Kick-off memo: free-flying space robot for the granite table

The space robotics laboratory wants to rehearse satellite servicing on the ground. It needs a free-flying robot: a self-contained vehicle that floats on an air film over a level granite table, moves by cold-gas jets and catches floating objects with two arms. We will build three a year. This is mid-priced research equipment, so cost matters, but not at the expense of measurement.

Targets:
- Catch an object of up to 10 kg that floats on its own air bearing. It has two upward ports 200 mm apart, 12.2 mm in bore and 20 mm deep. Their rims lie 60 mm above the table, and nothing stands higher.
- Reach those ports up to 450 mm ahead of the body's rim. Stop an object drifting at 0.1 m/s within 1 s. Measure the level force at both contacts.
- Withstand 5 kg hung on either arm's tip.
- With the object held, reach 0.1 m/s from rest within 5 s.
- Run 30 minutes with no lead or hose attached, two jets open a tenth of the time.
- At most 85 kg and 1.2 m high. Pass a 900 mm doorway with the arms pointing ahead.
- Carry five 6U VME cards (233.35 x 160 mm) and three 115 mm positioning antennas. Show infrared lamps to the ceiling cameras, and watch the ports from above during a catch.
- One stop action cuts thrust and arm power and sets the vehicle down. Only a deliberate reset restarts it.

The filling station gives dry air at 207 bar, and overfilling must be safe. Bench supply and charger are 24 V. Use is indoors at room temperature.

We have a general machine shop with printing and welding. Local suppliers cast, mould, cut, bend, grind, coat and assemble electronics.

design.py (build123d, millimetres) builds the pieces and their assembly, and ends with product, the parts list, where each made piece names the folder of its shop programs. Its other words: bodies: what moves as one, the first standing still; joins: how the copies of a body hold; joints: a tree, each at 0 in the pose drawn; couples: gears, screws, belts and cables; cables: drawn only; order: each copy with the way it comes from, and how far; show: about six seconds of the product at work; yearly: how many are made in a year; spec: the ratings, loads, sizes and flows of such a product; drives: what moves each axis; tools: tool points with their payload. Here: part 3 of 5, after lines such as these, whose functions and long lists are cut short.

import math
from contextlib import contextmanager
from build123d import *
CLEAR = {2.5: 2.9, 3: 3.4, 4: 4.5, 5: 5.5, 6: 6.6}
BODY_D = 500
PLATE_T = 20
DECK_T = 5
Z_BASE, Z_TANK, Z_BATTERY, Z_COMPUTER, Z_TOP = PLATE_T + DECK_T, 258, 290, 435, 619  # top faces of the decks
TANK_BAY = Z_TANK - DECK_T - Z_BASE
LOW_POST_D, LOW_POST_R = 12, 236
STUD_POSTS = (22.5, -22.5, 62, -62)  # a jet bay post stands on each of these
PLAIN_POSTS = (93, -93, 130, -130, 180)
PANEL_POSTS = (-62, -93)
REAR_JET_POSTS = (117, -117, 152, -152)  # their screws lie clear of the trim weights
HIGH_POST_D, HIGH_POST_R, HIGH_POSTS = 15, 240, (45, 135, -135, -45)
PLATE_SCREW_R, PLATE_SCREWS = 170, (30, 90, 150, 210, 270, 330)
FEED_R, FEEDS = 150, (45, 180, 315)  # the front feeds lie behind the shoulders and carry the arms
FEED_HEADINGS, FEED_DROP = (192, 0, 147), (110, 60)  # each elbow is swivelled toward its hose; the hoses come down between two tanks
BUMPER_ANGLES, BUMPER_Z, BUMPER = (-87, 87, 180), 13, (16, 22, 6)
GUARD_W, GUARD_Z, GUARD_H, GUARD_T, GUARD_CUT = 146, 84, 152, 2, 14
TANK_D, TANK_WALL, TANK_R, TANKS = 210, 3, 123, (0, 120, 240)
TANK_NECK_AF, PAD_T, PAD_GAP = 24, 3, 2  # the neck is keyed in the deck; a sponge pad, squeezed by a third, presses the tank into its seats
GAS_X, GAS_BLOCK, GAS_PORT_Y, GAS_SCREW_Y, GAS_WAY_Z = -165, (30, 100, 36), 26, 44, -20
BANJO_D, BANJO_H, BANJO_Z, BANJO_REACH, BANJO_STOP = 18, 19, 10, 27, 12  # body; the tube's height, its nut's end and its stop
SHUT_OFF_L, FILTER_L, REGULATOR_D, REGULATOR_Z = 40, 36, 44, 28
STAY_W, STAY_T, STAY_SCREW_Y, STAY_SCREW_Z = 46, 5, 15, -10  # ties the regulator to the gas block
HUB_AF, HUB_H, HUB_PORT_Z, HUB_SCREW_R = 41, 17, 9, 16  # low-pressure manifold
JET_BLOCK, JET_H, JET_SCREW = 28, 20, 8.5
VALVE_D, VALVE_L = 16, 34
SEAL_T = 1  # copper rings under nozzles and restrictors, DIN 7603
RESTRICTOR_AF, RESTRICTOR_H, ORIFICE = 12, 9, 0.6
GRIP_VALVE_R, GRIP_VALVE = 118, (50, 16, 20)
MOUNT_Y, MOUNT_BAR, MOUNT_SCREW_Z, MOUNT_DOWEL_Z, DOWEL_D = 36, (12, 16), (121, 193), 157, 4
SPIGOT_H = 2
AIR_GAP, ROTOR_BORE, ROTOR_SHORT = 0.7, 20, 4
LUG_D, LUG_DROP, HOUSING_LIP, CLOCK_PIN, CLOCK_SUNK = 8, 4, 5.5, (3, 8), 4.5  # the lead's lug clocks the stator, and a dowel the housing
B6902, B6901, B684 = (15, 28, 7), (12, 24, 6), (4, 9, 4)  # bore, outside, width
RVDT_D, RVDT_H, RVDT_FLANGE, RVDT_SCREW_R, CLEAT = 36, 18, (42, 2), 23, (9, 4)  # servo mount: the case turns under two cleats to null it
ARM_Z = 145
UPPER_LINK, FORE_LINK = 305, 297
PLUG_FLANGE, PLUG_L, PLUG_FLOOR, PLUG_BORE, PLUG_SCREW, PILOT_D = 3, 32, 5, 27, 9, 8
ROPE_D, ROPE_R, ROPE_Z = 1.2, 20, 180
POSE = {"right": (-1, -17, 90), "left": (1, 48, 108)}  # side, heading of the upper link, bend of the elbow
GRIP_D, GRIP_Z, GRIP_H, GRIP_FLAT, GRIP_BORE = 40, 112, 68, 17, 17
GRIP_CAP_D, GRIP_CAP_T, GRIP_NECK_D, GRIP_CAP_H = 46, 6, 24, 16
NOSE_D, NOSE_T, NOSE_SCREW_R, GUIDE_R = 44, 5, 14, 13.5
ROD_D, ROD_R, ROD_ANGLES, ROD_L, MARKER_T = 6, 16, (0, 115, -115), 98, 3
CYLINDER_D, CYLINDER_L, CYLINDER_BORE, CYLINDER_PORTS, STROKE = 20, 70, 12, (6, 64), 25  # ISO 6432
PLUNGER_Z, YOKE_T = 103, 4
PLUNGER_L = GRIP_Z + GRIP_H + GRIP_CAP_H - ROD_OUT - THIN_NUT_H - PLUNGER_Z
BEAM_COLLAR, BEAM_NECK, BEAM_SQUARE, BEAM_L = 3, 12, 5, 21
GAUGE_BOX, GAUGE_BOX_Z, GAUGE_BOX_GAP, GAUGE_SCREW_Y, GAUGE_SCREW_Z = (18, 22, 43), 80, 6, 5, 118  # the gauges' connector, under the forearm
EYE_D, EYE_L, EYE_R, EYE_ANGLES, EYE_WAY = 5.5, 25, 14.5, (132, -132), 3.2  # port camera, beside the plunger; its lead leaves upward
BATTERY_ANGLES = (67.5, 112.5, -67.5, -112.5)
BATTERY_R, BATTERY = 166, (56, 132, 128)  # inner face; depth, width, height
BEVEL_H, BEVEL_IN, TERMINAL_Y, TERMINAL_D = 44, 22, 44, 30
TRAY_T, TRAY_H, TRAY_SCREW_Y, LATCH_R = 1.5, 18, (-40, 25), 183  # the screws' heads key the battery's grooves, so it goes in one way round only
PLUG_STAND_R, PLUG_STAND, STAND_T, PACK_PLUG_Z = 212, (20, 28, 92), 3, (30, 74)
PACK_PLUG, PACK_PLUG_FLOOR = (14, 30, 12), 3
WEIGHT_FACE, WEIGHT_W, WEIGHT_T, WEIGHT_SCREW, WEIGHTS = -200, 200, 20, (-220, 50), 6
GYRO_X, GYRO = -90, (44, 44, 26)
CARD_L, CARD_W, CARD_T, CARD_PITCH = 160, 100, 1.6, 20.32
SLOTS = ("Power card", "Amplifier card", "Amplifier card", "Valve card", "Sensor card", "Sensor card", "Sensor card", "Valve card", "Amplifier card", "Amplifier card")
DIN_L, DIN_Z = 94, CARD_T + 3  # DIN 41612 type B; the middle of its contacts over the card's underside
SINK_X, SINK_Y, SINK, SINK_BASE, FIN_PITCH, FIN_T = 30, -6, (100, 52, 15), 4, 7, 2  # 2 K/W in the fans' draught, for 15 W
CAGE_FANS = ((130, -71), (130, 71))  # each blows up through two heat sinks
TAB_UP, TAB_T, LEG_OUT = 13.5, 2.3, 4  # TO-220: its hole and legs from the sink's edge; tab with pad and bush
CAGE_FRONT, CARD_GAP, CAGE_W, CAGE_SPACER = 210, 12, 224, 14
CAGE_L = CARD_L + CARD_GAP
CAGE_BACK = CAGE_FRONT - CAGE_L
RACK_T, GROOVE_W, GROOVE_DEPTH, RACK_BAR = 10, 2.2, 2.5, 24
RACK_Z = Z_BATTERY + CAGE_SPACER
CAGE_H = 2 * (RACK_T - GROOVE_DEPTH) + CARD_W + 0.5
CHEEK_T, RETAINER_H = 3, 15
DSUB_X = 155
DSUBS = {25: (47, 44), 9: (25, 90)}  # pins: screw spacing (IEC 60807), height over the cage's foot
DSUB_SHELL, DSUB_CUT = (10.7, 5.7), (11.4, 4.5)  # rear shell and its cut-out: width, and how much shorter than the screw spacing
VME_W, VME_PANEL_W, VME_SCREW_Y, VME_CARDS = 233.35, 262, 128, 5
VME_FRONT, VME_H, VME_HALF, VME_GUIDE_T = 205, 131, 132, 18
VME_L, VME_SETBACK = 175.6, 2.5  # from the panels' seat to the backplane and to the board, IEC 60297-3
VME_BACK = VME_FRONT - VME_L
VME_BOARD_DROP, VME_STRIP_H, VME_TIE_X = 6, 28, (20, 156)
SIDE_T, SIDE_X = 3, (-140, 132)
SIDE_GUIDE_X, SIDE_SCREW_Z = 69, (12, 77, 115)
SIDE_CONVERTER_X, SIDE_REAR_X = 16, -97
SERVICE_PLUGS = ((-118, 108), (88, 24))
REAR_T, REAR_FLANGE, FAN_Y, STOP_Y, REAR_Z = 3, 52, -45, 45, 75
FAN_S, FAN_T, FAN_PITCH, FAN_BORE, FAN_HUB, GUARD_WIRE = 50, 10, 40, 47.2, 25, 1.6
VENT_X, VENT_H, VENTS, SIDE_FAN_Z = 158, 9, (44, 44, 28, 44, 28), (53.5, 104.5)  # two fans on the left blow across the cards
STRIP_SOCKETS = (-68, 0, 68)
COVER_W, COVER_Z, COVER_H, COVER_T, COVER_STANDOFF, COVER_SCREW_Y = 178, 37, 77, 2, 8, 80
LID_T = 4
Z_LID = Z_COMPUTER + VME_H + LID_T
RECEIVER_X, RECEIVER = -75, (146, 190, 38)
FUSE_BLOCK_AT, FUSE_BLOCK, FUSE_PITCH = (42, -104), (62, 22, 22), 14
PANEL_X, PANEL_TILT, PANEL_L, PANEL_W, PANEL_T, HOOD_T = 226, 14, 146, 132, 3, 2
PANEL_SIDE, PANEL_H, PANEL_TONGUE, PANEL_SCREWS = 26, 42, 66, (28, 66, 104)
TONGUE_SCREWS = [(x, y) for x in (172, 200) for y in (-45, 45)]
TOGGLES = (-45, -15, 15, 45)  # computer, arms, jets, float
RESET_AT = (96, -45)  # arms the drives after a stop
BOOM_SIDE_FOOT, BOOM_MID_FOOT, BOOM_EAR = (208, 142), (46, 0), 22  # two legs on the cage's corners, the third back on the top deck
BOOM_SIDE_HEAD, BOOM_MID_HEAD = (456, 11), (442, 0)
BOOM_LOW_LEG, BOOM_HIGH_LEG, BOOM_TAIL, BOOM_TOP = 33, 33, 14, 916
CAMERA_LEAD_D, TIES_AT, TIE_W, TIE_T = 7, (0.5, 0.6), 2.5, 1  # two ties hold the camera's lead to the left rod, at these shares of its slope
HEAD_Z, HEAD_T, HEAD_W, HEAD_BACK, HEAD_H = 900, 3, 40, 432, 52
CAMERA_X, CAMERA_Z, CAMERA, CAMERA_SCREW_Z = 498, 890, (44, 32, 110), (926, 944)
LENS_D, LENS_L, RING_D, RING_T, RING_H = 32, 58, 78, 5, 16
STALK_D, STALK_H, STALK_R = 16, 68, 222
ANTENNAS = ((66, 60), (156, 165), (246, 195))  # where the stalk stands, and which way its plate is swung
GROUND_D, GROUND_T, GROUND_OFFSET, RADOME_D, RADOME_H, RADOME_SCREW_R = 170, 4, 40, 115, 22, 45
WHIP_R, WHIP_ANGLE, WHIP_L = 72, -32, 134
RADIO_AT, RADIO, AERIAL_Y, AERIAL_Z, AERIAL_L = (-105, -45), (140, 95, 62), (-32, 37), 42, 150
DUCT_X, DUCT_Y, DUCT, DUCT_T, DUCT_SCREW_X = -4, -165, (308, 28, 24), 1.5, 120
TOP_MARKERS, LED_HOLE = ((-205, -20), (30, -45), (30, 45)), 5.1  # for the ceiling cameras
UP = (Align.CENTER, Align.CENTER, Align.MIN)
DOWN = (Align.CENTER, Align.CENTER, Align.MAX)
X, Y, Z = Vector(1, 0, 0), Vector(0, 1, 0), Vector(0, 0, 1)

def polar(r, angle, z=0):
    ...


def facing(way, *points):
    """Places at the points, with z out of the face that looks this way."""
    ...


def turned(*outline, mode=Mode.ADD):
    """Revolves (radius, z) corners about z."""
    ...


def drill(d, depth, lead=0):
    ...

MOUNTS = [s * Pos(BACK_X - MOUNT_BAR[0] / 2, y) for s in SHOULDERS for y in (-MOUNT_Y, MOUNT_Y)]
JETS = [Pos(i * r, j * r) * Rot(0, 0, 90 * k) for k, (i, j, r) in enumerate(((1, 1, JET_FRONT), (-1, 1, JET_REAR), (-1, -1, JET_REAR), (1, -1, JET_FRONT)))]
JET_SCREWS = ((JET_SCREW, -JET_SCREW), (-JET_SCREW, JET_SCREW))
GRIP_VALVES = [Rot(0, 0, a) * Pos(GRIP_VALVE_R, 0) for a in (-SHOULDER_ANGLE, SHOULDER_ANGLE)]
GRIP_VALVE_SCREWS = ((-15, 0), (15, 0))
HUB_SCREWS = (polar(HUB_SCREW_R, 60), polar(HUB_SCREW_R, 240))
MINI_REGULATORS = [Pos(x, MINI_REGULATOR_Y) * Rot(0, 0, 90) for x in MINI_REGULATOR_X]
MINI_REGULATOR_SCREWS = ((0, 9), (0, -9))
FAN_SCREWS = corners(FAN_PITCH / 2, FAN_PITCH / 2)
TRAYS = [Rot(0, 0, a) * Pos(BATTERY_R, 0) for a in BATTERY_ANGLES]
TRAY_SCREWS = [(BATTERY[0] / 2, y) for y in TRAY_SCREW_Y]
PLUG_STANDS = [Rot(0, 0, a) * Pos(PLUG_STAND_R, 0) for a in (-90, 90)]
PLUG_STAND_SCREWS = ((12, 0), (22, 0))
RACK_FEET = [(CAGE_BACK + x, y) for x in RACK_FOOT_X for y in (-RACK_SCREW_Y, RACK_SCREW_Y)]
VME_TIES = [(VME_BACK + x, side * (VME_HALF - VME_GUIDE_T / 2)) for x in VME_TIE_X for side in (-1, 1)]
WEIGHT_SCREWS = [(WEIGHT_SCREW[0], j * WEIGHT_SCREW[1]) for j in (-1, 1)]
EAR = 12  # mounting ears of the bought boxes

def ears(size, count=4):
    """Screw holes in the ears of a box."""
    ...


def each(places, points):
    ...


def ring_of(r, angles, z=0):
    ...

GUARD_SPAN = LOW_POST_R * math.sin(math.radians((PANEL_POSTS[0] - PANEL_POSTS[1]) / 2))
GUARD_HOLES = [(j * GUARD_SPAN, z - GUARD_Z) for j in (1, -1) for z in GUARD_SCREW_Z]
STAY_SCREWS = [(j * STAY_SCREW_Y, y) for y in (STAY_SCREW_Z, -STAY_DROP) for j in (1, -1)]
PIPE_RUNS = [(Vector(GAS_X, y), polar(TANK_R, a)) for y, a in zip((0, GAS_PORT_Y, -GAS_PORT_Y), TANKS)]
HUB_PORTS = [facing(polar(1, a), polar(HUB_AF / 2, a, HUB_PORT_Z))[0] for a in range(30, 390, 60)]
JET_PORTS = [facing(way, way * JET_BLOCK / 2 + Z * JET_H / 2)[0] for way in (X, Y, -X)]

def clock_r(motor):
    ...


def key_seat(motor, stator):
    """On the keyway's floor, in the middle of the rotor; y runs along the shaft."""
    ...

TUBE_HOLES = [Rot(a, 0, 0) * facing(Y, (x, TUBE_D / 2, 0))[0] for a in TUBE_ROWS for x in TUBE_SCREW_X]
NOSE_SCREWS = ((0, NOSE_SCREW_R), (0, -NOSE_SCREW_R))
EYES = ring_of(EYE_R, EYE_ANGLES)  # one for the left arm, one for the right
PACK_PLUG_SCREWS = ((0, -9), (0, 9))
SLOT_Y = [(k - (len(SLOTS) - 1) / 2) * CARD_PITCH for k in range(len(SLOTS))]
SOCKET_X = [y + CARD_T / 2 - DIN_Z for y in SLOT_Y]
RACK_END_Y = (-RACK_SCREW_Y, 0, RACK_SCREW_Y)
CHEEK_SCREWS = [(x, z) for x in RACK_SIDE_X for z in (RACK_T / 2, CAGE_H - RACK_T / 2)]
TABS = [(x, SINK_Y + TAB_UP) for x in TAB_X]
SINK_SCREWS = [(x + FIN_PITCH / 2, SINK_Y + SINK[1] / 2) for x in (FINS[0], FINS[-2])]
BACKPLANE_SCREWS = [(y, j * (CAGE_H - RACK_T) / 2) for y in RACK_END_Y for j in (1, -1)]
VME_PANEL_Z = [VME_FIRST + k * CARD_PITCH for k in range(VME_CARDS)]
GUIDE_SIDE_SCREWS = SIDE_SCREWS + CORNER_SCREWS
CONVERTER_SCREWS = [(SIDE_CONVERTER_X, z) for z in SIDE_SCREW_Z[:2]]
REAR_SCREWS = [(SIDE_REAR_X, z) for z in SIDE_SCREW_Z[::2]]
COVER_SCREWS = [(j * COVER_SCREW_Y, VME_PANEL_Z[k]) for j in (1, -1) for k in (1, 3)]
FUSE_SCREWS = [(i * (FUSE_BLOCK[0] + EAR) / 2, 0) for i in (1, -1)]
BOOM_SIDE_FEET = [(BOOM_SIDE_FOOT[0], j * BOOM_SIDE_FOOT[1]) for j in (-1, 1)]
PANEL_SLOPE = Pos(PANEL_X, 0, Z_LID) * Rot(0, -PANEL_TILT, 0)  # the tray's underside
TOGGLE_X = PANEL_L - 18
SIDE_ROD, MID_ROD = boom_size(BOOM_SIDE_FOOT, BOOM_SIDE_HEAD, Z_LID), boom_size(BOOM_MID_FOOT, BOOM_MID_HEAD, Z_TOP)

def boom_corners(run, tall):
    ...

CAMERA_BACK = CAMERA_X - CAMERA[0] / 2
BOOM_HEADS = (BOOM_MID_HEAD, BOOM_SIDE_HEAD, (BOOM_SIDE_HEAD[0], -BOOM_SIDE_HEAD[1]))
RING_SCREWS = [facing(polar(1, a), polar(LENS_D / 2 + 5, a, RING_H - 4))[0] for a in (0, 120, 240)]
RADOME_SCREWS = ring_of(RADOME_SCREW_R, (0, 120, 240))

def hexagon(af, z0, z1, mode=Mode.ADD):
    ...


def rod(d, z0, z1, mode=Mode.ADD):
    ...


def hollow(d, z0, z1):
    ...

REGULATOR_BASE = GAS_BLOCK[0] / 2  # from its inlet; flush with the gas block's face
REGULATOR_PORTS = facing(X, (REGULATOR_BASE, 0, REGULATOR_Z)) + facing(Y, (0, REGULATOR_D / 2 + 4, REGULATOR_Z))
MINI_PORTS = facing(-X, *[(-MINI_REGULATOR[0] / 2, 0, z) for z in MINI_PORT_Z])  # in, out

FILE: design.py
GAUGE_BOX_SCREWS = facing(-X, *[(-GAUGE_BOX_GAP, j * GAUGE_SCREW_Y, GAUGE_SCREW_Z - GAUGE_BOX_Z) for j in (1, -1)])


def make_gauge_connector():
    """Its foot, at x = 0, stands on the gripper body's flat; the rest hangs clear of the nose."""
    deep, wide, tall = GAUGE_BOX
    with BuildPart() as box:
        with Locations((-GAUGE_BOX_GAP, 0)):
            Box(*GAUGE_BOX, align=(Align.MAX, Align.CENTER, Align.MIN))
        fillet(box.edges().filter_by(Axis.Z).group_by(Axis.X)[0], 2)
        with Locations((0, 0, tall)):
            Box(GAUGE_BOX_GAP, wide - 2, 2 * (GAUGE_BOX_Z + tall - GAUGE_SCREW_Z), align=(Align.MAX, Align.CENTER, Align.MAX))
        with Locations(*GAUGE_BOX_SCREWS):
            drill(CLEAR[3], GAUGE_BOX_GAP)
            Cylinder(3.1, deep, align=UP, mode=Mode.SUBTRACT)
    return box.part


def make_strain_gauge():
    with BuildPart() as gauge:
        Box(3.5, 6, 0.3, align=UP)
    return gauge.part


def make_port_camera():
    """It looks down from z = 0."""
    with BuildPart() as camera:
        rod(EYE_D, 0, EYE_L)
        hollow(3, 0, 1)
    return camera.part


def make_led():
    with BuildPart() as led:
        rod(5.8, 0, 1)
        rod(5, 1, 8.6)
        fillet(led.edges().group_by(Axis.Z)[-1], 2.4)
        Box(3, 0.5, 4, align=DOWN)
    return led.part


def make_rope():
    """A closed loop round both pulleys, with its turnbuckle."""
    with BuildPart() as rope:
        with BuildLine() as path:
            Line((0, -ROPE_R), (UPPER_LINK, -ROPE_R))
            CenterArc((UPPER_LINK, 0), ROPE_R, -90, 180)
            Line((UPPER_LINK, ROPE_R), (0, ROPE_R))
            CenterArc((0, 0), ROPE_R, 90, 180)
        with BuildSketch(Plane.YZ):
            with Locations((-ROPE_R, 0)):
                Circle(ROPE_D / 2)
        sweep(path=path.line)
        with Locations(*facing(X, (UPPER_LINK / 2, ROPE_R, 0))):
            Cylinder(2, 30)
    return rope.part


# ================================================================ bought electrics
BEVEL_WAY = Vector(BEVEL_H, 0, BEVEL_IN).normalized()
TERMINALS = facing(BEVEL_WAY, *[(BATTERY[0] - BEVEL_IN / 2, j * TERMINAL_Y, BATTERY[2] - BEVEL_H / 2) for j in (-1, 1)])


def make_battery():
    deep, wide, h = BATTERY
    with BuildPart() as battery:
        with BuildSketch(Plane.XZ):
            Polygon((0, 0), (deep, 0), (deep, h - BEVEL_H), (deep - BEVEL_IN, h), (0, h), align=None)
        extrude(amount=wide / 2, both=True)
        fillet(battery.edges().filter_by(lambda e: abs(abs(e.center().Y) - wide / 2) < 0.01 or e.center().X < 0.01 and e.center().Z < 0.01), 2.5)
        with Locations(*[(deep / 2, y) for _, y in TRAY_SCREWS]):
            Box(deep, 8, 2.5, align=UP, mode=Mode.SUBTRACT)
        with Locations((LATCH_R - BATTERY_R, 0, h)):
            drill(5.4, 3.5)  # for the latch screw
        with Locations(*TERMINALS):
            drill(TERMINAL_D + 0.4, 3)
            drill(6, 12)
    return battery.part


def make_battery_terminal():
    with BuildPart() as terminal:
        r = TERMINAL_D / 2
        turned((0, -10), (3, -10), (3, -3), (r, -3), (r, 2), (r - 1.5, 3.5), (r - 4, 3.5), (r - 5.5, 0), (0, 0))
        hexagon(10, 0, 4)
    return terminal.part


def make_pack_plug():
    with BuildPart() as plug:
        Box(*PACK_PLUG, align=UP)
        fillet(plug.edges().filter_by(Axis.Z), 1.5)
        with Locations(*[(x, y, PACK_PLUG[2]) for x, y in PACK_PLUG_SCREWS]):
            drill(6.4, PACK_PLUG[2] - PACK_PLUG_FLOOR)
            drill(3.2, PACK_PLUG[2])
        with Locations((0, 0, PACK_PLUG[2])):
            Box(2, 9, 6, align=DOWN, mode=Mode.SUBTRACT)
    return plug.part


def eared_box(size, count=4):
    Box(*size, align=UP)
    fillet(edges().filter_by(Axis.Z), 5)
    Box(size[0] - 16, size[1] + 2 * EAR, 2, align=UP)
    with Locations(*[(x, y, 2) for x, y, _ in ears(size, count)]):
        drill(CLEAR[4], 2)


def make_gyro():
    with BuildPart() as box:
        eared_box(GYRO, 2)
    return box.part


RECEIVER_SOCKETS = [Vector(-RECEIVER[0] / 2 - 10, y, 20) for y in (-60, 0, 60)]


def make_receiver():
    with BuildPart() as box:
        eared_box(RECEIVER)
        fillet(box.edges().group_by(Axis.Z)[-1], 4)
        with Locations(*facing(-X, *RECEIVER_SOCKETS)):
            Cylinder(4.5, 10, align=DOWN)
    return box.part


AERIAL_SOCKETS = facing(X, *[(RADIO[0] / 2, y, AERIAL_Z) for y in AERIAL_Y])


def make_radio():
    with BuildPart() as box:
        eared_box(RADIO)
        with Locations(*AERIAL_SOCKETS):
            Cylinder(3, 6, align=UP)
    return box.part


def make_aerial():
    """Its socket looks to -z, its rod stands along y."""
    with BuildPart() as aerial:
        rod(11, 0, 16)
        with Locations(*facing(Y, (0, 0, 10))):
            Cone(4.5, 2.5, AERIAL_L, align=UP)
        hollow(6, 0, 6)
    return aerial.part


def make_whip():
    with BuildPart() as whip:
        turned((0, -GROUND_T), (2, -GROUND_T), (2, 0), (5, 0), (5, 14), (3, 20), (2.2, WHIP_L), (0, WHIP_L))
    return whip.part


RADOME_SOCKET = polar(RADOME_D / 2 + 20, 180, 10)


def make_antenna():
    with BuildPart() as antenna:
        turned((0, 0), (RADOME_D / 2 - 3, 0), (RADOME_D / 2, RADOME_H - 8), (RADOME_D / 2 - 5, RADOME_H), (0, RADOME_H))
        fillet(antenna.edges().filter_by(GeomType.CIRCLE).group_by(Axis.Z)[-1], 5)
        with Locations(*facing(-X, RADOME_SOCKET)):
            Cylinder(6, 26, align=DOWN)
        with Locations(*facing(-Z, *RADOME_SCREWS)):
            drill(4, 8)
    return antenna.part


def make_card_plug():
    with BuildPart() as plug:
        with Locations((0, 0, CARD_T)):
            Box(10, DIN_L, 6, align=(Align.MIN, Align.CENTER, Align.MIN))
        with Locations((0, 0, DIN_Z)):
            Box(7.5, 88, 8.4, align=(Align.MAX, Align.CENTER, Align.CENTER))
        with Locations((-1.5, 0, DIN_Z)):
            Box(6, 85, 6, align=(Align.MAX, Align.CENTER, Align.CENTER), mode=Mode.SUBTRACT)
    return plug.part


def make_to220(legs=3):
    """TO-220, lying on the sink with its hole on the axis; the legs are bent down to the card."""
    edge, knee = 0.5 - TAB_UP, -TAB_UP - LEG_OUT
    with BuildPart() as transistor:
        with Locations((0, edge)):
            Box(10, 15.8, TAB_T, align=(Align.CENTER, Align.MIN, Align.MIN))
            Box(10, 9, 4.8, align=(Align.CENTER, Align.MIN, Align.MIN))
        with GridLocations(5.08 / (legs - 1), 0, legs, 1):
            with Locations((0, knee, 3)):
                Box(0.8, edge - knee, 0.5, align=(Align.CENTER, Align.MIN, Align.MAX))
                Box(0.8, 0.5, 3 + SINK_BASE, align=DOWN)
            with Locations((0, knee, -SINK_BASE)):
                Cone(0.9, 0.5, 1, align=UP)  # solder
        hollow(3.1, 0, TAB_T)
    return transistor.part


def make_card_socket():
    with BuildPart() as socket:
        Box(8, DIN_L, 4, align=UP)
        Box(6, 85, CARD_GAP - 1.5, align=UP)
    return socket.part


def make_dsub_socket(pins):
    span = DSUBS[pins][0]
    with BuildPart() as socket:
        Box(12.5, span + 6, 1, align=UP)
        Box(8, span - 9, 7, align=UP)
        with BuildSketch():
            RectangleRounded(DSUB_SHELL[0], span - DSUB_SHELL[1], 2.5)
        extrude(amount=-6)
        with Locations((0, span / 2, 1), (0, -span / 2, 1)):
            drill(3.2, 1)
    return socket.part


HOOD_L = 40


def make_dsub_plug(pins):
    span = DSUBS[pins][0]
    with BuildPart() as hood:
        with BuildSketch(Plane.YZ):
            Polygon((span / 2 + 4, 3), (span / 2 + 4, 22), (span / 4 + 2, HOOD_L), (-span / 4 - 2, HOOD_L), (-span / 2 - 4, 22), (-span / 2 - 4, 3), align=None)
        extrude(amount=8, both=True)
        fillet(hood.edges().filter_by(Axis.X), 2)
        Box(7.96, span - 9, 7, align=UP, mode=Mode.SUBTRACT)
    return hood.part


def make_vme_board():
    """Origin in the middle of its panel's back; the board runs to -x."""
    with BuildPart() as board:
        with Locations((-VME_SETBACK, 0, -VME_BOARD_DROP)):
            Box(CARD_L, VME_W, CARD_T, align=(Align.MAX, Align.CENTER, Align.CENTER))
            with Locations((-CARD_L, 66.7), (-CARD_L, -66.7)):
                Box(12, 90, 10, align=(Align.MIN, Align.CENTER, Align.MIN))
            with Locations((-CARD_L / 2 + 5, 0)):
                with GridLocations(42, 52, 3, 4):
                    Box(30, 36, 5, align=UP)
        with Locations((0, 96, -VME_BOARD_DROP), (0, -96, -VME_BOARD_DROP)):
            Box(10, 8, 7, align=(Align.MAX, Align.CENTER, Align.MIN))  # holders
    return board.part


HANDLE_Y = 108


def make_vme_panel():
    with BuildPart() as panel:
        Box(2.5, VME_PANEL_W, 20, align=(Align.MIN, Align.CENTER, Align.CENTER))
        with Locations(*facing(X, (2.5, VME_SCREW_Y, 0), (2.5, -VME_SCREW_Y, 0))):
            drill(CLEAR[2.5], 2.5)
        with Locations(*facing(X, (2.5, COVER_SCREW_Y, 0), (2.5, -COVER_SCREW_Y, 0))):
            drill(3, 2.5)
        with Locations((0, HANDLE_Y, 0), (0, -HANDLE_Y, 0)):
            Box(2.5, 16, 6, align=(Align.MIN, Align.CENTER, Align.CENTER), mode=Mode.SUBTRACT)
    return panel.part


def make_vme_handles():
    with BuildPart() as handles:
        with Locations((0, HANDLE_Y, 0), (0, -HANDLE_Y, 0)):
            with Locations((2.5, 0, 0)):
                Box(9, 26, 14, align=(Align.MIN, Align.CENTER, Align.CENTER))
            Box(2.5, 16, 6, align=(Align.MIN, Align.CENTER, Align.CENTER))
            Box(4, 10, 9, align=(Align.MAX, Align.CENTER, Align.CENTER))
    return handles.part


VME_BACKPLANE_SCREWS = [(j * VME_SCREW_Y, VME_PANEL_Z[k]) for j in (1, -1) for k in (0, -1)]


def make_vme_backplane():
    with BuildPart() as board:
        with Locations((0, VME_STRIP_H)):
            Box(VME_PANEL_W, VME_H - VME_STRIP_H - 1, 3, align=(Align.CENTER, Align.MIN, Align.MAX))
        with Locations(*[(j * 66.7, z - 1) for j in (1, -1) for z in VME_PANEL_Z]):
            Box(90, 10, VME_L - VME_SETBACK - CARD_L, align=UP)
        with Locations(*VME_BACKPLANE_SCREWS):
            drill(CLEAR[2.5], 3)
    return board.part


CONVERTER = (100, 80, 22)


def make_converter():
    """Origin between its two threads."""
    with BuildPart() as box:
        with Locations((6, 0)):
            Box(*CONVERTER, align=(Align.MAX, Align.CENTER, Align.MIN))
        with Locations((6 - CONVERTER[0] / 2, 0, CONVERTER[2])):
            with GridLocations(0, 10, 1, 7):
                Box(CONVERTER[0], 5, 7, align=DOWN, mode=Mode.SUBTRACT)
        with Locations(*facing(-Z, *CONVERTER_HOLES)):
            drill(3, 7)
    return box.part


CONVERTER_HOLES = [(0, j * (SIDE_SCREW_Z[1] - SIDE_SCREW_Z[0]) / 2, 0) for j in (1, -1)]


def make_fan_frame():
    """The air leaves toward -z, past the struts."""
    with BuildPart() as frame:
        with BuildSketch():
            RectangleRounded(FAN_S, FAN_S, 4)
            Circle(FAN_BORE / 2, mode=Mode.SUBTRACT)
            with Locations(*FAN_SCREWS):
                Circle(4.3 / 2, mode=Mode.SUBTRACT)
        extrude(amount=FAN_T)
        rod(FAN_HUB, 0, 2)
        with PolarLocations(18, 3, -90):
            Box(12.5, 4, 2, align=UP)
    return frame.part


def make_fan_rotor():
    with BuildPart() as rotor:
        rod(FAN_HUB, 2.4, FAN_T - 0.5)
        with Locations((0, 0, 6)):
            with PolarLocations(17, 7):
                Box(11, 8.5, 1, rotation=(40, 0, 0))
    return rotor.part


def make_fan_guard():
    with BuildPart() as guard:
        with BuildSketch():
            for r in (22, 15, 8):
                Circle(r + GUARD_WIRE / 2)
                Circle(r - GUARD_WIRE / 2, mode=Mode.SUBTRACT)
            for a in (45, -45):
                Rectangle(FAN_PITCH * math.sqrt(2), GUARD_WIRE, rotation=a)
            with Locations(*FAN_SCREWS):
                Circle(4)
                Circle(CLEAR[4] / 2, mode=Mode.SUBTRACT)
        extrude(amount=GUARD_WIRE)
    return guard.part


def make_stop_body():
    with BuildPart() as body:
        rod(20, 0, 5)
        rod(16, -9.5, 0)
        with Locations((0, 0, -9.5)):
            Box(11, 11, 18.5, align=DOWN)
        hollow(13.3, 0, 5)
    return body.part


def make_stop_head():
    with BuildPart() as head:
        rod(30, 13, 27)
        fillet(head.edges().group_by(Axis.Z)[-1], 7)
        rod(13.1, 4, 13)
    return head.part


def make_toggle_switch():
    with BuildPart() as switch:
        with Locations((0, 0, -HOOD_T)):
            Box(13, 8, 10, align=DOWN)
            Box(10, 0.8, 14, align=DOWN)
        rod(6, -HOOD_T, 5)
        with Locations(Pos(0, 0, 4) * Rot(0, 6, 0)):
            Cone(1.3, 1.6, 10.5, align=UP)
    return switch.part


def make_reset_button():
    with BuildPart() as button:
        rod(9, -HOOD_T - 10, -HOOD_T)
        with Locations((0, 0, -HOOD_T)):
            Box(6, 0.8, 14, align=DOWN)
        rod(6, -HOOD_T, 5)
        rod(4, 5, 10)
    return button.part


def make_panel_socket():
    with BuildPart() as socket:
        rod(15, 0, 9)
        rod(12, -11, 0)
        hollow(10, 2, 9)
    return socket.part


def make_fuse_block():
    long, wide, h = FUSE_BLOCK
    with BuildPart() as block:
        Box(long, wide, h, align=UP)
        Box(long + 2 * EAR, EAR, 2, align=UP)
        with Locations((0, 0, h)):
            with GridLocations(FUSE_PITCH, 0, 4, 1):
                Box(4.96, 19, 17, align=DOWN, mode=Mode.SUBTRACT)
        with Locations(*[(x, y, 2) for x, y in FUSE_SCREWS]):
            drill(CLEAR[4], 2)
    return block.part


def make_fuse():
    with BuildPart() as fuse:
        Box(5, 19, 18.5, align=UP)
    return fuse.part


def make_camera():
    with BuildPart() as camera:
        Box(*CAMERA, align=UP)
        fillet(camera.edges().filter_by(Axis.Z), 2)
        rod(8, CAMERA[2], CAMERA[2] + 6)
        with Locations((13, 8, CAMERA[2])):
            Cylinder(4, 8, align=UP)
        hollow(25.4, 0, 6)  # C-mount, 1"-32
        with Locations(*facing(-X, *[(-CAMERA[0] / 2, 0, z - CAMERA_Z) for z in CAMERA_SCREW_Z])):
            drill(3, 7)
    return camera.part


def make_lens():
    r = LENS_D / 2
    with BuildPart() as lens:
        turned((0, 4), (12.7, 4), (12.7, 0), (r - 1, 0), (r - 1, -8), (r + 1, -8), (r + 1, -18), (r - 1, -18), (r - 1, -24), (r + 1, -24), (r + 1, -38), (r, -38), (r, -LENS_L),
               (r - 4, -LENS_L), (r - 6, 6 - LENS_L), (0, 5 - LENS_L))
    return lens.part


def make_filter_glass():
    with BuildPart() as glass:
        rod(LENS_D - 1, 0, 2)
    return glass.part


CAMERA_PLUG_L = 26


def make_camera_plug():
    with BuildPart() as plug:
        turned((3.98, 0), (7, 0), (7, 14), (4.5, CAMERA_PLUG_L), (0, CAMERA_PLUG_L), (0, 6), (3.98, 6))
    return plug.part


# ================================================================ where each copy goes, in the order of assembly
PLACES, BODIES, JOINS, ORDER = {}, {"frame": []}, [], []
SCREW_KINDS = {"cap": ("Cap screw", "ISO4762"), "button": ("Button screw", "ISO7380"), "sunk": ("Countersunk screw", "ISO10642"), "set": ("Set screw", "ISO4026"), "stud": ("Stud", "ROD")}
SCREWS = {}
bench = [ORDER]
FLIP = Rot(180, 0, 0)


def listed(v):
    return [round(c, 4) + 0 for c in v]


def turn(place, way):
    return (place * Pos(way)).position - place.position


def unit(place, *parts, way=Z, travel=40):
    """One step for (piece, body) parts that come together, from this way in their own frame."""
    names = []
    for piece, body, *shift in parts:
        PLACES.setdefault(piece, []).append(place * shift[0] if shift else place)
        names.append(f"{piece}-{len(PLACES[piece])}")
        BODIES.setdefault(body, []).append(names[-1])
    bench[-1].append({"put": names, "from": listed(turn(place, way)), "travel": travel} if bench[-1] else {"put": names})
    return names


def put(piece, *places, way=Z, travel=40, body="frame", join=None):
    """A step for each copy; join is (copy, how). Gives the last copy's name."""
    for place in places:
        (name,) = unit(place, (piece, body), way=way, travel=travel)
        if join:
            JOINS.append([name, *join])
    return name


def screw(kind, m, length, *places, body="frame", depth=4):
    piece = f"{SCREW_KINDS[kind][0]} M{m}x{length}"
    SCREWS[piece] = (kind, m, length)
    return put(piece, *places, travel=length + depth, body=body)


@contextmanager
def group(name, way, travel):
    """What is built aside first, and then put on as one."""
    bench.append([])
    yield
    steps = bench.pop()
    name = f"{name} {sum(len(p) for p in PLACES.values())}"
    bench[-1] += [{"group": name, "steps": steps}, {"put": ["@" + name], "from": listed(way), "travel": travel} if bench[-1] else {"put": ["@" + name]}]


def level(z, points, under=False):
    """Places on a level face; under it, they look down."""
    return [Pos(0, 0, z) * (p if isinstance(p, Location) else Pos(*p)) * (FLIP if under else Pos()) for p in points]


def upright(origin, way):
    """For a piece drawn flat, with its y up and its z this way."""
    return facing(way, origin)[0]


# ---------------------------------------------------------------- air bearing and tank bay
put("Bearing plate", Pos(0, 0, PLATE_T))
for a in BUMPER_ANGLES:
    at = upright(polar(BODY_D / 2, a, BUMPER_Z), polar(1, a))
    put("Bumper", at)
    screw("sunk", 4, 12, at * Pos(0, 0, BUMPER[2]))
put("Restrictor seal", *level(PLATE_T, ring_of(FEED_R, FEEDS)))
put("Restrictor", *level(PLATE_T + SEAL_T, ring_of(FEED_R, FEEDS)))
LOW_POSTS = {a: Pos(polar(LOW_POST_R, a, Z_BASE)) * Rot(0, 0, sum(PANEL_POSTS) / 2) for a in STUD_POSTS + PLAIN_POSTS}
with group("lower frame", Z, 60):
    put("Base deck", Pos(0, 0, Z_BASE))
    for a, at in LOW_POSTS.items():
        put("Guard post" if a in PANEL_POSTS else "Tank post", at)
    for at in level(Z_BASE, MOUNTS):
        bar = put("Mount bar", at)
        put("Mount dowel", at * facing(X, (0, 0, MOUNT_DOWEL_Z - Z_BASE))[0] * Pos(0, 0, -2), join=(bar, "press"))
    screw("sunk", 5, 16, *level(PLATE_T, ring_of(LOW_POST_R, LOW_POSTS) + MOUNTS, under=True))
screw("cap", 6, 16, *level(Z_BASE, ring_of(PLATE_SCREW_R, PLATE_SCREWS)))
FEED_ELBOWS = [Pos(polar(FEED_R, a, PLATE_T + SEAL_T + RESTRICTOR_H)) * Rot(0, 0, heading) for a, heading in zip(FEEDS, FEED_HEADINGS)]
put("Feed elbow", *FEED_ELBOWS)
put("Tank seat", *level(Z_BASE, ring_of(TANK_R, TANKS)))
put("Tank", *level(Z_BASE + TANK_BAY / 2, ring_of(TANK_R, TANKS)), travel=240)
Z_UNDER = Z_TANK - DECK_T
put("Upper tank seat", *level(Z_UNDER, ring_of(TANK_R, TANKS), under=True), way=-Z)
put("Tank pad", *level(Z_UNDER - PAD_GAP + PAD_T, ring_of(TANK_R, TANKS)))
screw("stud", 5, 25, *level(Z_TANK + 9.5, ring_of(LOW_POST_R, STUD_POSTS)))

# ---------------------------------------------------------------- tank deck: manifolds, valves and jets
GAS = Pos(GAS_X, 0, Z_UNDER)
SHUT_OFF = GAS * Pos(0, 0, -GAS_BLOCK[2]) * FLIP
REGULATOR = SHUT_OFF * Pos(0, 0, SHUT_OFF_L + FILTER_L)
SUPPLY_ELBOW = REGULATOR * REGULATOR_PORTS[0] * Rot(0, 0, -90)
MANIFOLD = Pos(0, 0, Z_TANK)
MANIFOLD_ELBOW = MANIFOLD * FLIP * Rot(0, 0, 180)
MANIFOLD_PORTS = [MANIFOLD * p for p in HUB_PORTS]
STAY = GAS * upright((REGULATOR_BASE, 0, 0), X)
HUNG_REGULATORS = level(Z_UNDER, MINI_REGULATORS, under=True)
GRIP_BRANCH = HUNG_REGULATORS[0] * MINI_PORTS[1]
FLOAT_VALVE = HUNG_REGULATORS[1] * MINI_PORTS[1] * Rot(0, 0, 90)
FLOAT_BRANCH = FLOAT_VALVE * Pos(0, 0, VALVE_L) * Rot(0, 0, -90)
JET_VALVES = [Pos(0, 0, Z_TANK) * jet * port * Rot(0, 0, 180 - 180 * k) for jet in JETS for k, port in enumerate(JET_PORTS[:2])]
JET_INLETS = [Pos(0, 0, Z_TANK) * jet * JET_PORTS[2] for jet in JETS]
HUNG_VALVES = level(Z_UNDER, GRIP_VALVES, under=True)
with group("tank deck", Z, 180):
    put("Tank deck", Pos(0, 0, Z_TANK))
    put("Jet post", *level(Z_TANK, ring_of(LOW_POST_R, REAR_JET_POSTS)))
    screw("cap", 5, 16, *level(Z_UNDER, ring_of(LOW_POST_R, REAR_JET_POSTS), under=True))
    with group("gas block", -Z, 40):
        put("Gas block", GAS)
        put("Fill valve", GAS * facing(-Y, (0, -GAS_BLOCK[1] / 2, GAS_WAY_Z))[0])
        put("Burst disc", GAS * facing(Y, (0, GAS_BLOCK[1] / 2, GAS_WAY_Z))[0])
        put("Gauge", GAS * facing(-X, (-GAS_BLOCK[0] / 2, GAS_PORT_Y, GAS_WAY_Z))[0])
        put("Shut-off valve", SHUT_OFF)
        put("Filter", SHUT_OFF * Pos(0, 0, SHUT_OFF_L))
        put("Regulator", REGULATOR)
        put("Regulator stay", STAY)
        screw("cap", 5, 12, *each([STAY * Pos(0, 0, STAY_T)], STAY_SCREWS))
        put("Supply elbow", SUPPLY_ELBOW)
        put("Relief valve", REGULATOR * REGULATOR_PORTS[1])
    screw("sunk", 5, 12, *level(Z_TANK, [(GAS_X, GAS_SCREW_Y), (GAS_X, -GAS_SCREW_Y)]))
    with group("air manifold", Z, 40):
        put("Air manifold", MANIFOLD)
        put("Hose fitting", *[MANIFOLD_PORTS[k] for k in (0, 2, 3, 5)])
        put("Float branch", MANIFOLD_PORTS[1])
        put("Line fitting", MANIFOLD_PORTS[4])
    screw("cap", 3, 22, *level(Z_TANK + HUB_H, HUB_SCREWS))
    put("Manifold elbow", MANIFOLD_ELBOW)
    for at in HUNG_REGULATORS:
        with group("small regulator", -Z, 30):
            put("Mini regulator", at)
            if at is HUNG_REGULATORS[0]:
                put("Gripper branch", GRIP_BRANCH)
            else:
                put("Solenoid valve", FLOAT_VALVE)
                put("Float branch", FLOAT_BRANCH)
            put("Line fitting", at * MINI_PORTS[0])
        screw("button", 4, 10, *each([at * Pos(0, 0, -DECK_T) * FLIP], MINI_REGULATOR_SCREWS))
    for valve in HUNG_VALVES:
        put("Gripper valve", valve)
        screw("cap", 3, 25, *each([valve * Pos(0, 0, GRIP_VALVE[2])], GRIP_VALVE_SCREWS))
screw("sunk", 5, 16, *level(Z_TANK, ring_of(LOW_POST_R, PLAIN_POSTS) + MOUNTS))
put("Jet post", *level(Z_TANK, ring_of(LOW_POST_R, STUD_POSTS)))
for k, jet in enumerate(level(Z_TANK, JETS)):
    with group("jet pair", Z, 40):
        put("Jet block", jet)
        put("Hose fitting", JET_INLETS[k])
        for valve in JET_VALVES[2 * k : 2 * k + 2]:
            put("Solenoid valve", valve)
            put("Nozzle seal", valve * Pos(0, 0, VALVE_L))
            put("Nozzle", valve * Pos(0, 0, VALVE_L + SEAL_T))
    screw("cap", 3, 25, *each([jet * Pos(0, 0, JET_H)], JET_SCREWS))
for k, (a, b) in enumerate(PIPE_RUNS):  # the ferrules are set on the bench; only the two bolts are tightened in the robot
    way = (b - a).normalized()
    banjos = [Plane(at + Z * Z_TANK, heading, Z).location for at, heading in ((a, way), (b, -way))]
    with group("pipe", Z, 30):
        tube = put("Short pipe" if k else "Long pipe", Plane(a + way * BANJO_STOP + Z * (Z_TANK + BANJO_Z), Z, way).location)
        put("Pipe fitting", *banjos, way=-X, travel=20, join=(tube, "crimp"))
    put("Banjo bolt", *banjos)
GUARD_WAY = polar(1, sum(PANEL_POSTS) / 2)
GUARD = upright(GUARD_WAY * (math.sqrt(LOW_POST_R**2 - GUARD_SPAN**2) + LOW_POST_D / 2) + Z * GUARD_Z, GUARD_WAY)
put("Tank guard", GUARD)
screw("button", 4, 10, *each([GUARD * Pos(0, 0, GUARD_T)], GUARD_HOLES))

# ---------------------------------------------------------------- battery deck and analogue cage
with group("battery deck", Z, 40):
    put("Battery deck", Pos(0, 0, Z_BATTERY))
    put("Battery post", *level(Z_BATTERY, ring_of(HIGH_POST_R, HIGH_POSTS)))
    screw("sunk", 6, 20, *level(Z_BATTERY - DECK_T, ring_of(HIGH_POST_R, HIGH_POSTS), under=True))
screw("sunk", 5, 16, *level(Z_BATTERY, ring_of(LOW_POST_R, STUD_POSTS + REAR_JET_POSTS)))
for at in level(Z_BATTERY + FAN_T, CAGE_FANS):
    unit(at * FLIP, ("Fan frame", "frame"), ("Fan rotor", "frame"), way=-Z)
    screw("button", 4, 16, *each([at], FAN_SCREWS))
put("Cage spacer", *level(Z_BATTERY, RACK_FEET))
put("Card rack", Pos(CAGE_BACK, 0, RACK_Z))
screw("sunk", 4, 30, *level(RACK_Z + RACK_T, RACK_FEET))
put("Card rack", Pos(CAGE_BACK, 0, RACK_Z + CAGE_H) * FLIP, way=-Z)
HOODS = {}
for side in (-1, 1):
    cheek = upright((CAGE_BACK, side * CAGE_W / 2 + (side + 1) / 2 * CHEEK_T, RACK_Z), -Y)
    outside = [upright((CAGE_BACK + x, side * (CAGE_W / 2 + CHEEK_T), RACK_Z + z), Y * side) for x, z in CHEEK_SCREWS + [(DSUB_X, z) for _, z in DSUBS.values()]]
    put("Cage cheek", cheek, way=-Z * side)
    screw("button", 3, 8, *outside[:4])
    for (pins, (span, _)), at in zip(DSUBS.items(), outside[4:]):
        socket = put(f"D-sub socket {pins}", at)
        screw("button", 3, 6, *each([at], [(0, span / 2, 1), (0, -span / 2, 1)]))
        put(f"D-sub plug {pins}", at, travel=12, join=(socket, "press"))
        HOODS[side, pins] = at * Pos(0, 0, HOOD_L)
BACKPLANE = upright((CAGE_BACK - CARD_T, 0, RACK_Z + CAGE_H / 2), X)
with group("backplane", -X, 30):
    backplane = put("Backplane", BACKPLANE)
    put("Card socket", *[BACKPLANE * Pos(x, 0, CARD_T) for x in SOCKET_X], join=(backplane, "solder"))
screw("cap", 3, 8, *[BACKPLANE * Pos(*p) * FLIP for p in BACKPLANE_SCREWS])
for card, y in zip(SLOTS, SLOT_Y):
    at = upright((CAGE_BACK + CARD_GAP, y + CARD_T / 2, RACK_Z + RACK_T - GROOVE_DEPTH + CARD_W / 2), -Y)
    with group("card", X, CAGE_L + 5):
        board = put(card, at)
        put("Card plug", at, join=(board, "solder"))
        if card == "Amplifier card":
            put("Heat sink", at * Pos(0, 0, CARD_T))
            screw("button", 3, 5, *[at * Pos(*p) * FLIP for p in SINK_SCREWS])
            for transistor, tab in zip(("NPN transistor", "PNP transistor", "Thermal switch"), TABS):
                put(transistor, at * Pos(*tab, CARD_T + SINK_BASE), join=(board, "solder"))
                screw("cap", 3, 6, at * Pos(*tab, CARD_T + SINK_BASE + TAB_T))
RETAINER = upright((CAGE_FRONT, 0, RACK_Z + CAGE_H - RACK_T / 2), X)
put("Card retainer", RETAINER)
screw("button", 3, 8, *[RETAINER * Pos(y, 0, 2) for y in RACK_END_Y])
put("Battery tray", *level(Z_BATTERY, TRAYS))
screw("button", 3, 6, *level(Z_BATTERY + TRAY_T, each(TRAYS, TRAY_SCREWS)))
PACK_PLUGS = []
for stand in level(Z_BATTERY, PLUG_STANDS):
    upstand = put("Plug stand", stand)
    screw("button", 3, 8, *each([stand * Pos(0, 0, STAND_T)], PLUG_STAND_SCREWS))
    for z in PACK_PLUG_Z:
        PACK_PLUGS.append(stand * upright((0, 0, z), X))
        put("Lead grommet", PACK_PLUGS[-1] * Pos(0, 0, -STAND_T) * FLIP, travel=8, join=(upstand, "press"))
        put("Power connector", PACK_PLUGS[-1])
        screw("cap", 3, 6, *each([PACK_PLUGS[-1] * Pos(0, 0, PACK_PLUG_FLOOR)], PACK_PLUG_SCREWS))
GYRO_AT = Pos(GYRO_X, 0, Z_BATTERY)
put("Gyro", GYRO_AT)
screw("button", 4, 8, *each([GYRO_AT * Pos(0, 0, 2)], ears(GYRO, 2)))
put("Trim weight", *[Pos(0, 0, Z_BATTERY + k * WEIGHT_T) for k in range(WEIGHTS)])
screw("cap", 6, 130, *level(Z_BATTERY + WEIGHTS * WEIGHT_T, WEIGHT_SCREWS))
put("Thin nut", *level(Z_BATTERY - DECK_T, WEIGHT_SCREWS, under=True), travel=7)
screw("stud", 6, 30, *level(Z_COMPUTER + 12, ring_of(HIGH_POST_R, HIGH_POSTS)))

# ---------------------------------------------------------------- computer deck and VME cage
SIDE_FANS = [upright((VENT_X, VME_HALF, Z_COMPUTER + z), Y) for z in SIDE_FAN_Z]
with group("computer deck", Z, 40):
    put("Computer deck", Pos(0, 0, Z_COMPUTER))
    for side, guide in ((-1, "Right VME guide"), (1, "Left VME guide")):
        put(guide, upright((VME_BACK + VME_L / 2, side * VME_HALF, Z_COMPUTER), -Y * side), way=Y)
    for fan in SIDE_FANS:
        unit(fan, ("Fan frame", "frame"), ("Fan rotor", "frame"))
        put("Fan guard", fan * Pos(0, 0, FAN_T))
        screw("button", 4, 20, *each([fan * Pos(0, 0, FAN_T + GUARD_WIRE)], FAN_SCREWS))
    screw("sunk", 4, 16, *level(Z_COMPUTER - DECK_T, VME_TIES, under=True))
put("Computer post", *level(Z_COMPUTER, ring_of(HIGH_POST_R, HIGH_POSTS)))
VME_REAR, VME_FACE = (upright((x, 0, Z_COMPUTER), X) for x in (VME_BACK, VME_FRONT))
put("VME backplane", VME_REAR, way=-Z)
screw("cap", 2.5, 8, *[VME_REAR * Pos(x, y, -3) * FLIP for x, y in VME_BACKPLANE_SCREWS])
STRIP = VME_FACE * Pos(0, VME_STRIP_H / 2)
with group("socket strip", X, 30):
    put("Socket strip", STRIP)
    put("Panel socket", *[STRIP * Pos(y, 0, 2) for y in STRIP_SOCKETS])
    put("Socket nut", *[STRIP * Pos(y, 0) * FLIP for y in STRIP_SOCKETS])
screw("cap", 2.5, 8, *[STRIP * Pos(j * VME_SCREW_Y, 0, 2) for j in (1, -1)])
for z in VME_PANEL_Z:
    unit(Pos(VME_FRONT, 0, Z_COMPUTER + z), ("VME board", "frame"), ("VME panel", "frame"), ("VME handles", "frame"), way=X, travel=VME_L)
    screw("cap", 2.5, 8, *[VME_FACE * Pos(j * VME_SCREW_Y, z, 2.5) for j in (1, -1)])
put("Standoff", *each([VME_FACE * Pos(0, 0, 2.5)], COVER_SCREWS))
put("Front cover", VME_FACE * Pos(0, 0, 2.5 + COVER_STANDOFF))
screw("button", 3, 6, *each([VME_FACE * Pos(0, 0, 4.5 + COVER_STANDOFF)], COVER_SCREWS))
REAR = Pos(SIDE_X[0], 0, Z_COMPUTER)
FAN = REAR * upright((REAR_T, FAN_Y, REAR_Z), X)
STOP = REAR * upright((0, STOP_Y, REAR_Z), -X)
CONVERTERS = []


def on_side(side, points, out=0):
    return [upright((x, side * (VME_HALF + SIDE_T + out), Z_COMPUTER + z), Y * side) for x, z in points]


for side in (-1, 1):
    flank = upright((0, side * VME_HALF + (side + 1) / 2 * SIDE_T, Z_COMPUTER), -Y)
    CONVERTERS.append(Plane((SIDE_CONVERTER_X, side * VME_HALF, Z_COMPUTER + sum(SIDE_SCREW_Z[:2]) / 2), X, -Y * side).location)
    with group("side panel", Y * side, 25):
        put("Side panel", flank)
        put("Converter", CONVERTERS[-1])
        screw("button", 3, 8, *on_side(side, CONVERTER_SCREWS))
        for at in on_side(side, SERVICE_PLUGS):
            put("Power connector", at)
            screw("cap", 3, 6, *each([at * Pos(0, 0, PACK_PLUG_FLOOR)], PACK_PLUG_SCREWS))
    put("Corner strip", flank, way=-Z * side, travel=15)
    screw("button", 3, 10, *on_side(side, GUIDE_SIDE_SCREWS))
with group("rear cover", Z, 140):
    put("Rear cover", REAR)
    unit(FAN, ("Fan frame", "frame"), ("Fan rotor", "frame"))
    screw("button", 4, 18, *each([FAN * Pos(0, 0, -REAR_T) * FLIP], FAN_SCREWS))
    put("Fan nut", *each([FAN * Pos(0, 0, FAN_T)], FAN_SCREWS), travel=10)
    stop_button = unit(STOP, ("Stop button body", "frame"), ("Stop button head", "stop button"))
    put("Stop button nut", STOP * Pos(0, 0, -REAR_T) * FLIP)
screw("button", 3, 6, *on_side(-1, REAR_SCREWS), *on_side(1, REAR_SCREWS))


def boom_place(foot, head, size):
    return Plane((*foot, BOOM_TOP - size[1]), Vector(head) - Vector(foot), Z).location


def boom_foot(piece, foot, head, size, top, t):
    """A rod through a plate, with a nut on each side."""
    with group("boom rod", Z, 30):
        put(piece, boom_place(foot, head, size))
        put("Boom nut", Pos(*foot, top), way=-Z, travel=20)
        put("Boom nut", Pos(*head, HEAD_Z) * FLIP, way=-Z, travel=25)
    put("Boom nut", Pos(*foot, top - t) * FLIP, travel=15)


with group("cage lid", Z, 30):
    put("Cage lid", Pos(0, 0, Z_LID))
    for j, foot in zip((-1, 1), BOOM_SIDE_FEET):
        boom_foot("Side boom rod", foot, (BOOM_SIDE_HEAD[0], j * BOOM_SIDE_HEAD[1]), SIDE_ROD, Z_LID, LID_T)
screw("button", 4, 12, *level(Z_LID, VME_TIES))
RECEIVER_AT, FUSES = Pos(RECEIVER_X, 0, Z_LID), Pos(*FUSE_BLOCK_AT, Z_LID)
put("Receiver", RECEIVER_AT)
screw("button", 4, 6, *each([RECEIVER_AT * Pos(0, 0, 2)], ears(RECEIVER)))
fuse_block = put("Fuse block", FUSES)
screw("button", 4, 6, *each([FUSES * Pos(0, 0, 2)], FUSE_SCREWS))
put("Fuse", *[FUSES * Pos((k - 1.5) * FUSE_PITCH, 0, FUSE_BLOCK[2] - 17) for k in range(4)], travel=20, join=(fuse_block, "press"))
put("Panel tray", PANEL_SLOPE, travel=20)
screw("button", 4, 8, *level(Z_LID + PANEL_T, TONGUE_SCREWS))
TOGGLE_PLACES = [PANEL_SLOPE * Pos(TOGGLE_X, y, PANEL_H) for y in TOGGLES]
RESET = PANEL_SLOPE * Pos(*RESET_AT, PANEL_H)
with group("switch hood", turn(PANEL_SLOPE, Z), 30):
    put("Panel hood", PANEL_SLOPE)
    put("Toggle switch", *TOGGLE_PLACES, way=-Z)
    put("Reset button", RESET, way=-Z)
    put("Toggle nut", *TOGGLE_PLACES, RESET, travel=20)
screw("button", 3, 6, *[PANEL_SLOPE * upright((x, j * (PANEL_W / 2 + HOOD_T), PANEL_SIDE - 5), Y * j) for j in (1, -1) for x in PANEL_SCREWS])

# ---------------------------------------------------------------- batteries
BATTERIES = level(Z_BATTERY + TRAY_T, TRAYS)
for at in BATTERIES:
    with group("battery", turn(at, X), 90):
        put("Battery", at)
        put("Battery terminal", *[at * t for t in TERMINALS], travel=20)
put("Latch screw", *level(Z_COMPUTER + 1, ring_of(LATCH_R, BATTERY_ANGLES)), travel=25)

# ---------------------------------------------------------------- top deck, antennas and camera
GROUNDS = [Pos(polar(STALK_R, a, Z_TOP + STALK_H + GROUND_T)) * Rot(0, 0, swung) * Pos(GROUND_OFFSET, 0) for a, swung in ANTENNAS]
RADIO_PLACE, DUCT_PLACE = Pos(*RADIO_AT, Z_TOP), Pos(DUCT_X, DUCT_Y, Z_TOP)
TOP_LAMPS = level(Z_TOP - DECK_T - 1, TOP_MARKERS)
with group("top deck", Vector(-1, 0, 2).normalized(), 60):
    top_deck = put("Top deck", Pos(0, 0, Z_TOP))
    put("Cable duct", DUCT_PLACE)
    screw("button", 4, 8, *[DUCT_PLACE * Pos(i * DUCT_SCREW_X, 0, DUCT_T) for i in (1, -1)])
    put("Radio", RADIO_PLACE)
    screw("button", 4, 8, *each([RADIO_PLACE * Pos(0, 0, 2)], ears(RADIO)))
    put("Aerial", *[RADIO_PLACE * s for s in AERIAL_SOCKETS])
    boom_foot("Middle boom rod", BOOM_MID_FOOT, BOOM_MID_HEAD, MID_ROD, Z_TOP, DECK_T)
    put("Marker", *TOP_LAMPS, way=-Z, join=(top_deck, "glue"))
screw("cap", 6, 20, *level(Z_TOP, ring_of(HIGH_POST_R, HIGH_POSTS)))
for k, ground in enumerate(GROUNDS):
    foot = ground * Pos(-GROUND_OFFSET, 0, -GROUND_T - STALK_H)
    with group("antenna", Z, 40):
        put("Stalk", foot)
        put("Ground plate", ground)
        screw("sunk", 4, 12, ground * Pos(-GROUND_OFFSET, 0))
        put("Antenna", ground)
        screw("button", 4, 10, *[ground * Pos(p - Z * GROUND_T) * FLIP for p in RADOME_SCREWS])
        if k == 1:
            put("Whip", ground * Pos(polar(WHIP_R, WHIP_ANGLE)))
    screw("cap", 4, 16, foot * Pos(0, 0, -DECK_T) * FLIP)
put("Camera bracket", Pos(CAMERA_BACK, 0, HEAD_Z))
put("Boom nut", *level(HEAD_Z + HEAD_T, BOOM_HEADS), travel=20)
CAMERA_AT = Pos(CAMERA_X, 0, CAMERA_Z)
RING = CAMERA_AT * Pos(0, 0, -LENS_L - RING_T - 2)
with group("camera", X, 30):
    camera = put("Camera", CAMERA_AT)
    put("Lens", CAMERA_AT, way=-Z)
    with group("filter", -Z, 30):
        put("Filter glass", RING * Pos(0, 0, RING_T), join=(put("Filter ring", RING), "glue"))
    screw("set", 3, 8, *[RING * s * Pos(0, 0, 3) for s in RING_SCREWS])
    put("Camera plug", CAMERA_AT * Pos(0, 0, CAMERA[2]), join=(camera, "press"))
screw("cap", 3, 8, *facing(-X, *[(CAMERA_BACK - HEAD_T, 0, z) for z in CAMERA_SCREW_Z]))
slope_foot, slope_head = ((boom_place(BOOM_SIDE_FOOT, BOOM_SIDE_HEAD, SIDE_ROD) * Pos(x, 0, z)).position for x, z in boom_corners(*SIDE_ROD)[1:3])
slope = slope_head - slope_foot
TIES = [Plane(slope_foot + slope * share, slope.cross(Z).cross(slope), slope).location for share in TIES_AT]
for at in TIES:
    ORDER[-1] = {"put": [put("Cable tie", at, join=("Side boom rod-2", "tie"))], "in_place": "tied"}


# ---------------------------------------------------------------- arms
def bearing(size, place, shaft_body, seat_body, way=Z, travel=40):
    return unit(place, (f"Bearing {size} inner", shaft_body), (f"Bearing {size} outer", seat_body), way=way, travel=travel)


def tube_plug(frame, x, way, body):
    at = upright((frame * Pos(x, 0, ARM_Z)).position, turn(frame, way))
    plug = put("Tube plug", at, body=body)
    screw("cap", 4, 12, *[at * Pos(0, j * PLUG_SCREW, PLUG_FLOOR) for j in (1, -1)], body=body)
    return plug


def tube_screws(tube, body):
    screw("button", 3, 5, *[tube * hole for hole in TUBE_HOLES], body=body)


def sensor(place, shaft, body):
    case, rotor = unit(place, ("RVDT case", "frame"), ("RVDT rotor", body, Pos(0, 0, 1)))
    JOINS.append([rotor, shaft, "glue"])
    for cleat in (place * Rot(0, 0, a) * Pos(RVDT_SCREW_R, 0) for a in (0, 180)):
        put("Sensor cleat", cleat)
        screw("cap", 3, 10, cleat * Pos(0, 0, CLEAT[1]))


def torquer(joint, frame, turning, side, motor, plate, foot, bearings, stator_z, body):
    """Bearings, shaft with rotor and housing with stator, stacked on a plate whose top is at foot."""
    put("Housing dowel", frame * Pos(-clock_r(motor), 0, foot - SPIGOT_H - CLOCK_SUNK), join=(plate, "press"))
    low = bearing(6902, frame * Pos(0, 0, bearings[0]), body, "frame")
    with group("rotor", Z, 120):
        shaft = put("Shoulder shaft" if joint == "Shoulder" else "Elbow motor shaft", turning, body=body)
        put("Rotor key", turning * key_seat(motor, stator_z) * Rot(0, 0, 90), travel=10, body=body, join=(shaft, "press"))
        rotor = put(f"{joint} rotor", turning * Pos(0, 0, stator_z + ROTOR_SHORT / 2) * Rot(0, 0, motor["key"]), travel=100, body=body, join=(shaft, "glue"))
    with group("stator", Z, 110):
        clocked = frame * Rot(0, 0, -side * motor["lead"])
        case = put(f"{joint} housing", clocked * Pos(0, 0, foot))
        stator = put(f"{joint} stator", clocked * Pos(0, 0, stator_z), join=(case, "glue"))
    high = bearing(6902, frame * Pos(0, 0, bearings[1]), body, "frame", travel=60)
    put("Wave washer", frame * Pos(0, 0, bearings[1] + B6902[2]), travel=60)
    JOINS.extend([[low[0], shaft, "press"], [high[0], shaft, "press"]])
    return shaft, [stator, rotor]


def gripper(name, tip_axis):
    fore, slide, tip = f"{name} forearm", f"{name} plunger", f"{name} tip"
    at = lambda z: tip_axis * Pos(0, 0, z)
    body = put("Gripper body", at(GRIP_Z), body=fore)
    plug = tube_plug(tip_axis, -GRIP_FLAT, -X, fore)
    put("Ball bush", at(GRIP_Z), way=-Z, travel=50, body=fore)
    put("Gripper nose", at(GRIP_Z), way=-Z, body=fore)
    screw("sunk", 3, 10, *[at(GRIP_Z - NOSE_T) * Pos(*p) * FLIP for p in NOSE_SCREWS], body=fore)
    eye = at(GRIP_Z - NOSE_T) * Pos(EYES[POSE[name][0] < 0])
    put("Port camera", eye, way=-Z, body=fore, join=(body, "glue"))
    connector = at(GAUGE_BOX_Z) * Pos(-GRIP_FLAT, 0)
    put("Gauge connector", connector, way=-X, travel=20, body=fore)
    screw("cap", 3, 10, *[connector * s for s in GAUGE_BOX_SCREWS], body=fore, depth=GAUGE_BOX[0])
    cap, barrel = at(GRIP_Z + GRIP_H), at(GRIP_Z + GRIP_H + GRIP_CAP_H)
    with group("cylinder", Z, 85):
        put("Gripper cap", cap, body=fore)
        cylinder = unit(barrel, ("Cylinder body", fore), ("Cylinder rod", slide))
        put("Thin nut", at(PLUNGER_Z + PLUNGER_L), way=-Z, body=slide)
        put("Plunger", at(PLUNGER_Z), way=-Z, body=slide)
        ports = [barrel * upright((-CYLINDER_D / 2, 0, z), -X) for z in CYLINDER_PORTS]
        put("Cylinder fitting", *ports, body=fore)
    put("Gripper rod", *[cap * Pos(p) for p in ring_of(ROD_R, ROD_ANGLES, GRIP_CAP_T)], body=fore)
    marker = cap * Pos(0, 0, GRIP_CAP_T + ROD_L)
    with group("marker", Z, 20):
        put("Marker", marker * Pos(0, 0, MARKER_T), body=fore, join=(put("Marker plate", marker, body=fore), "glue"))
    screw("button", 3, 8, *[marker * Pos(p) for p in ring_of(ROD_R, ROD_ANGLES, MARKER_T)], body=fore)
    with group("yoke", -Z, 50):
        put("Guide pin", at(PLUNGER_Z - YOKE_T) * Pos(GUIDE_R, 0), body=slide, join=(put("Yoke", at(PLUNGER_Z), body=slide), "press"))
    with group("force beam", -Z, 20):
        root = at(PLUNGER_Z - YOKE_T)
        beam = put("Force beam", root, body=slide)
        gauges = [root * upright(polar(BEAM_SQUARE / 2, a, -BEAM_COLLAR - BEAM_NECK / 2), polar(1, a)) for a in (0, 90, 180, 270)]
        put("Strain gauge", *gauges, body=slide, join=(beam, "glue"))
        inner, outer = bearing(684, root * Pos(0, 0, -BEAM_L), slide, tip, way=-Z)
        put("Tip", root * Pos(0, 0, B684[2] - BEAM_L), way=-Z, body=tip, join=(outer, "glue"))
        JOINS.append([inner, beam, "glue"])
    return dict(cylinder=cylinder, ports=ports, marker=marker, gauges=gauges, plug=plug, eye=eye)
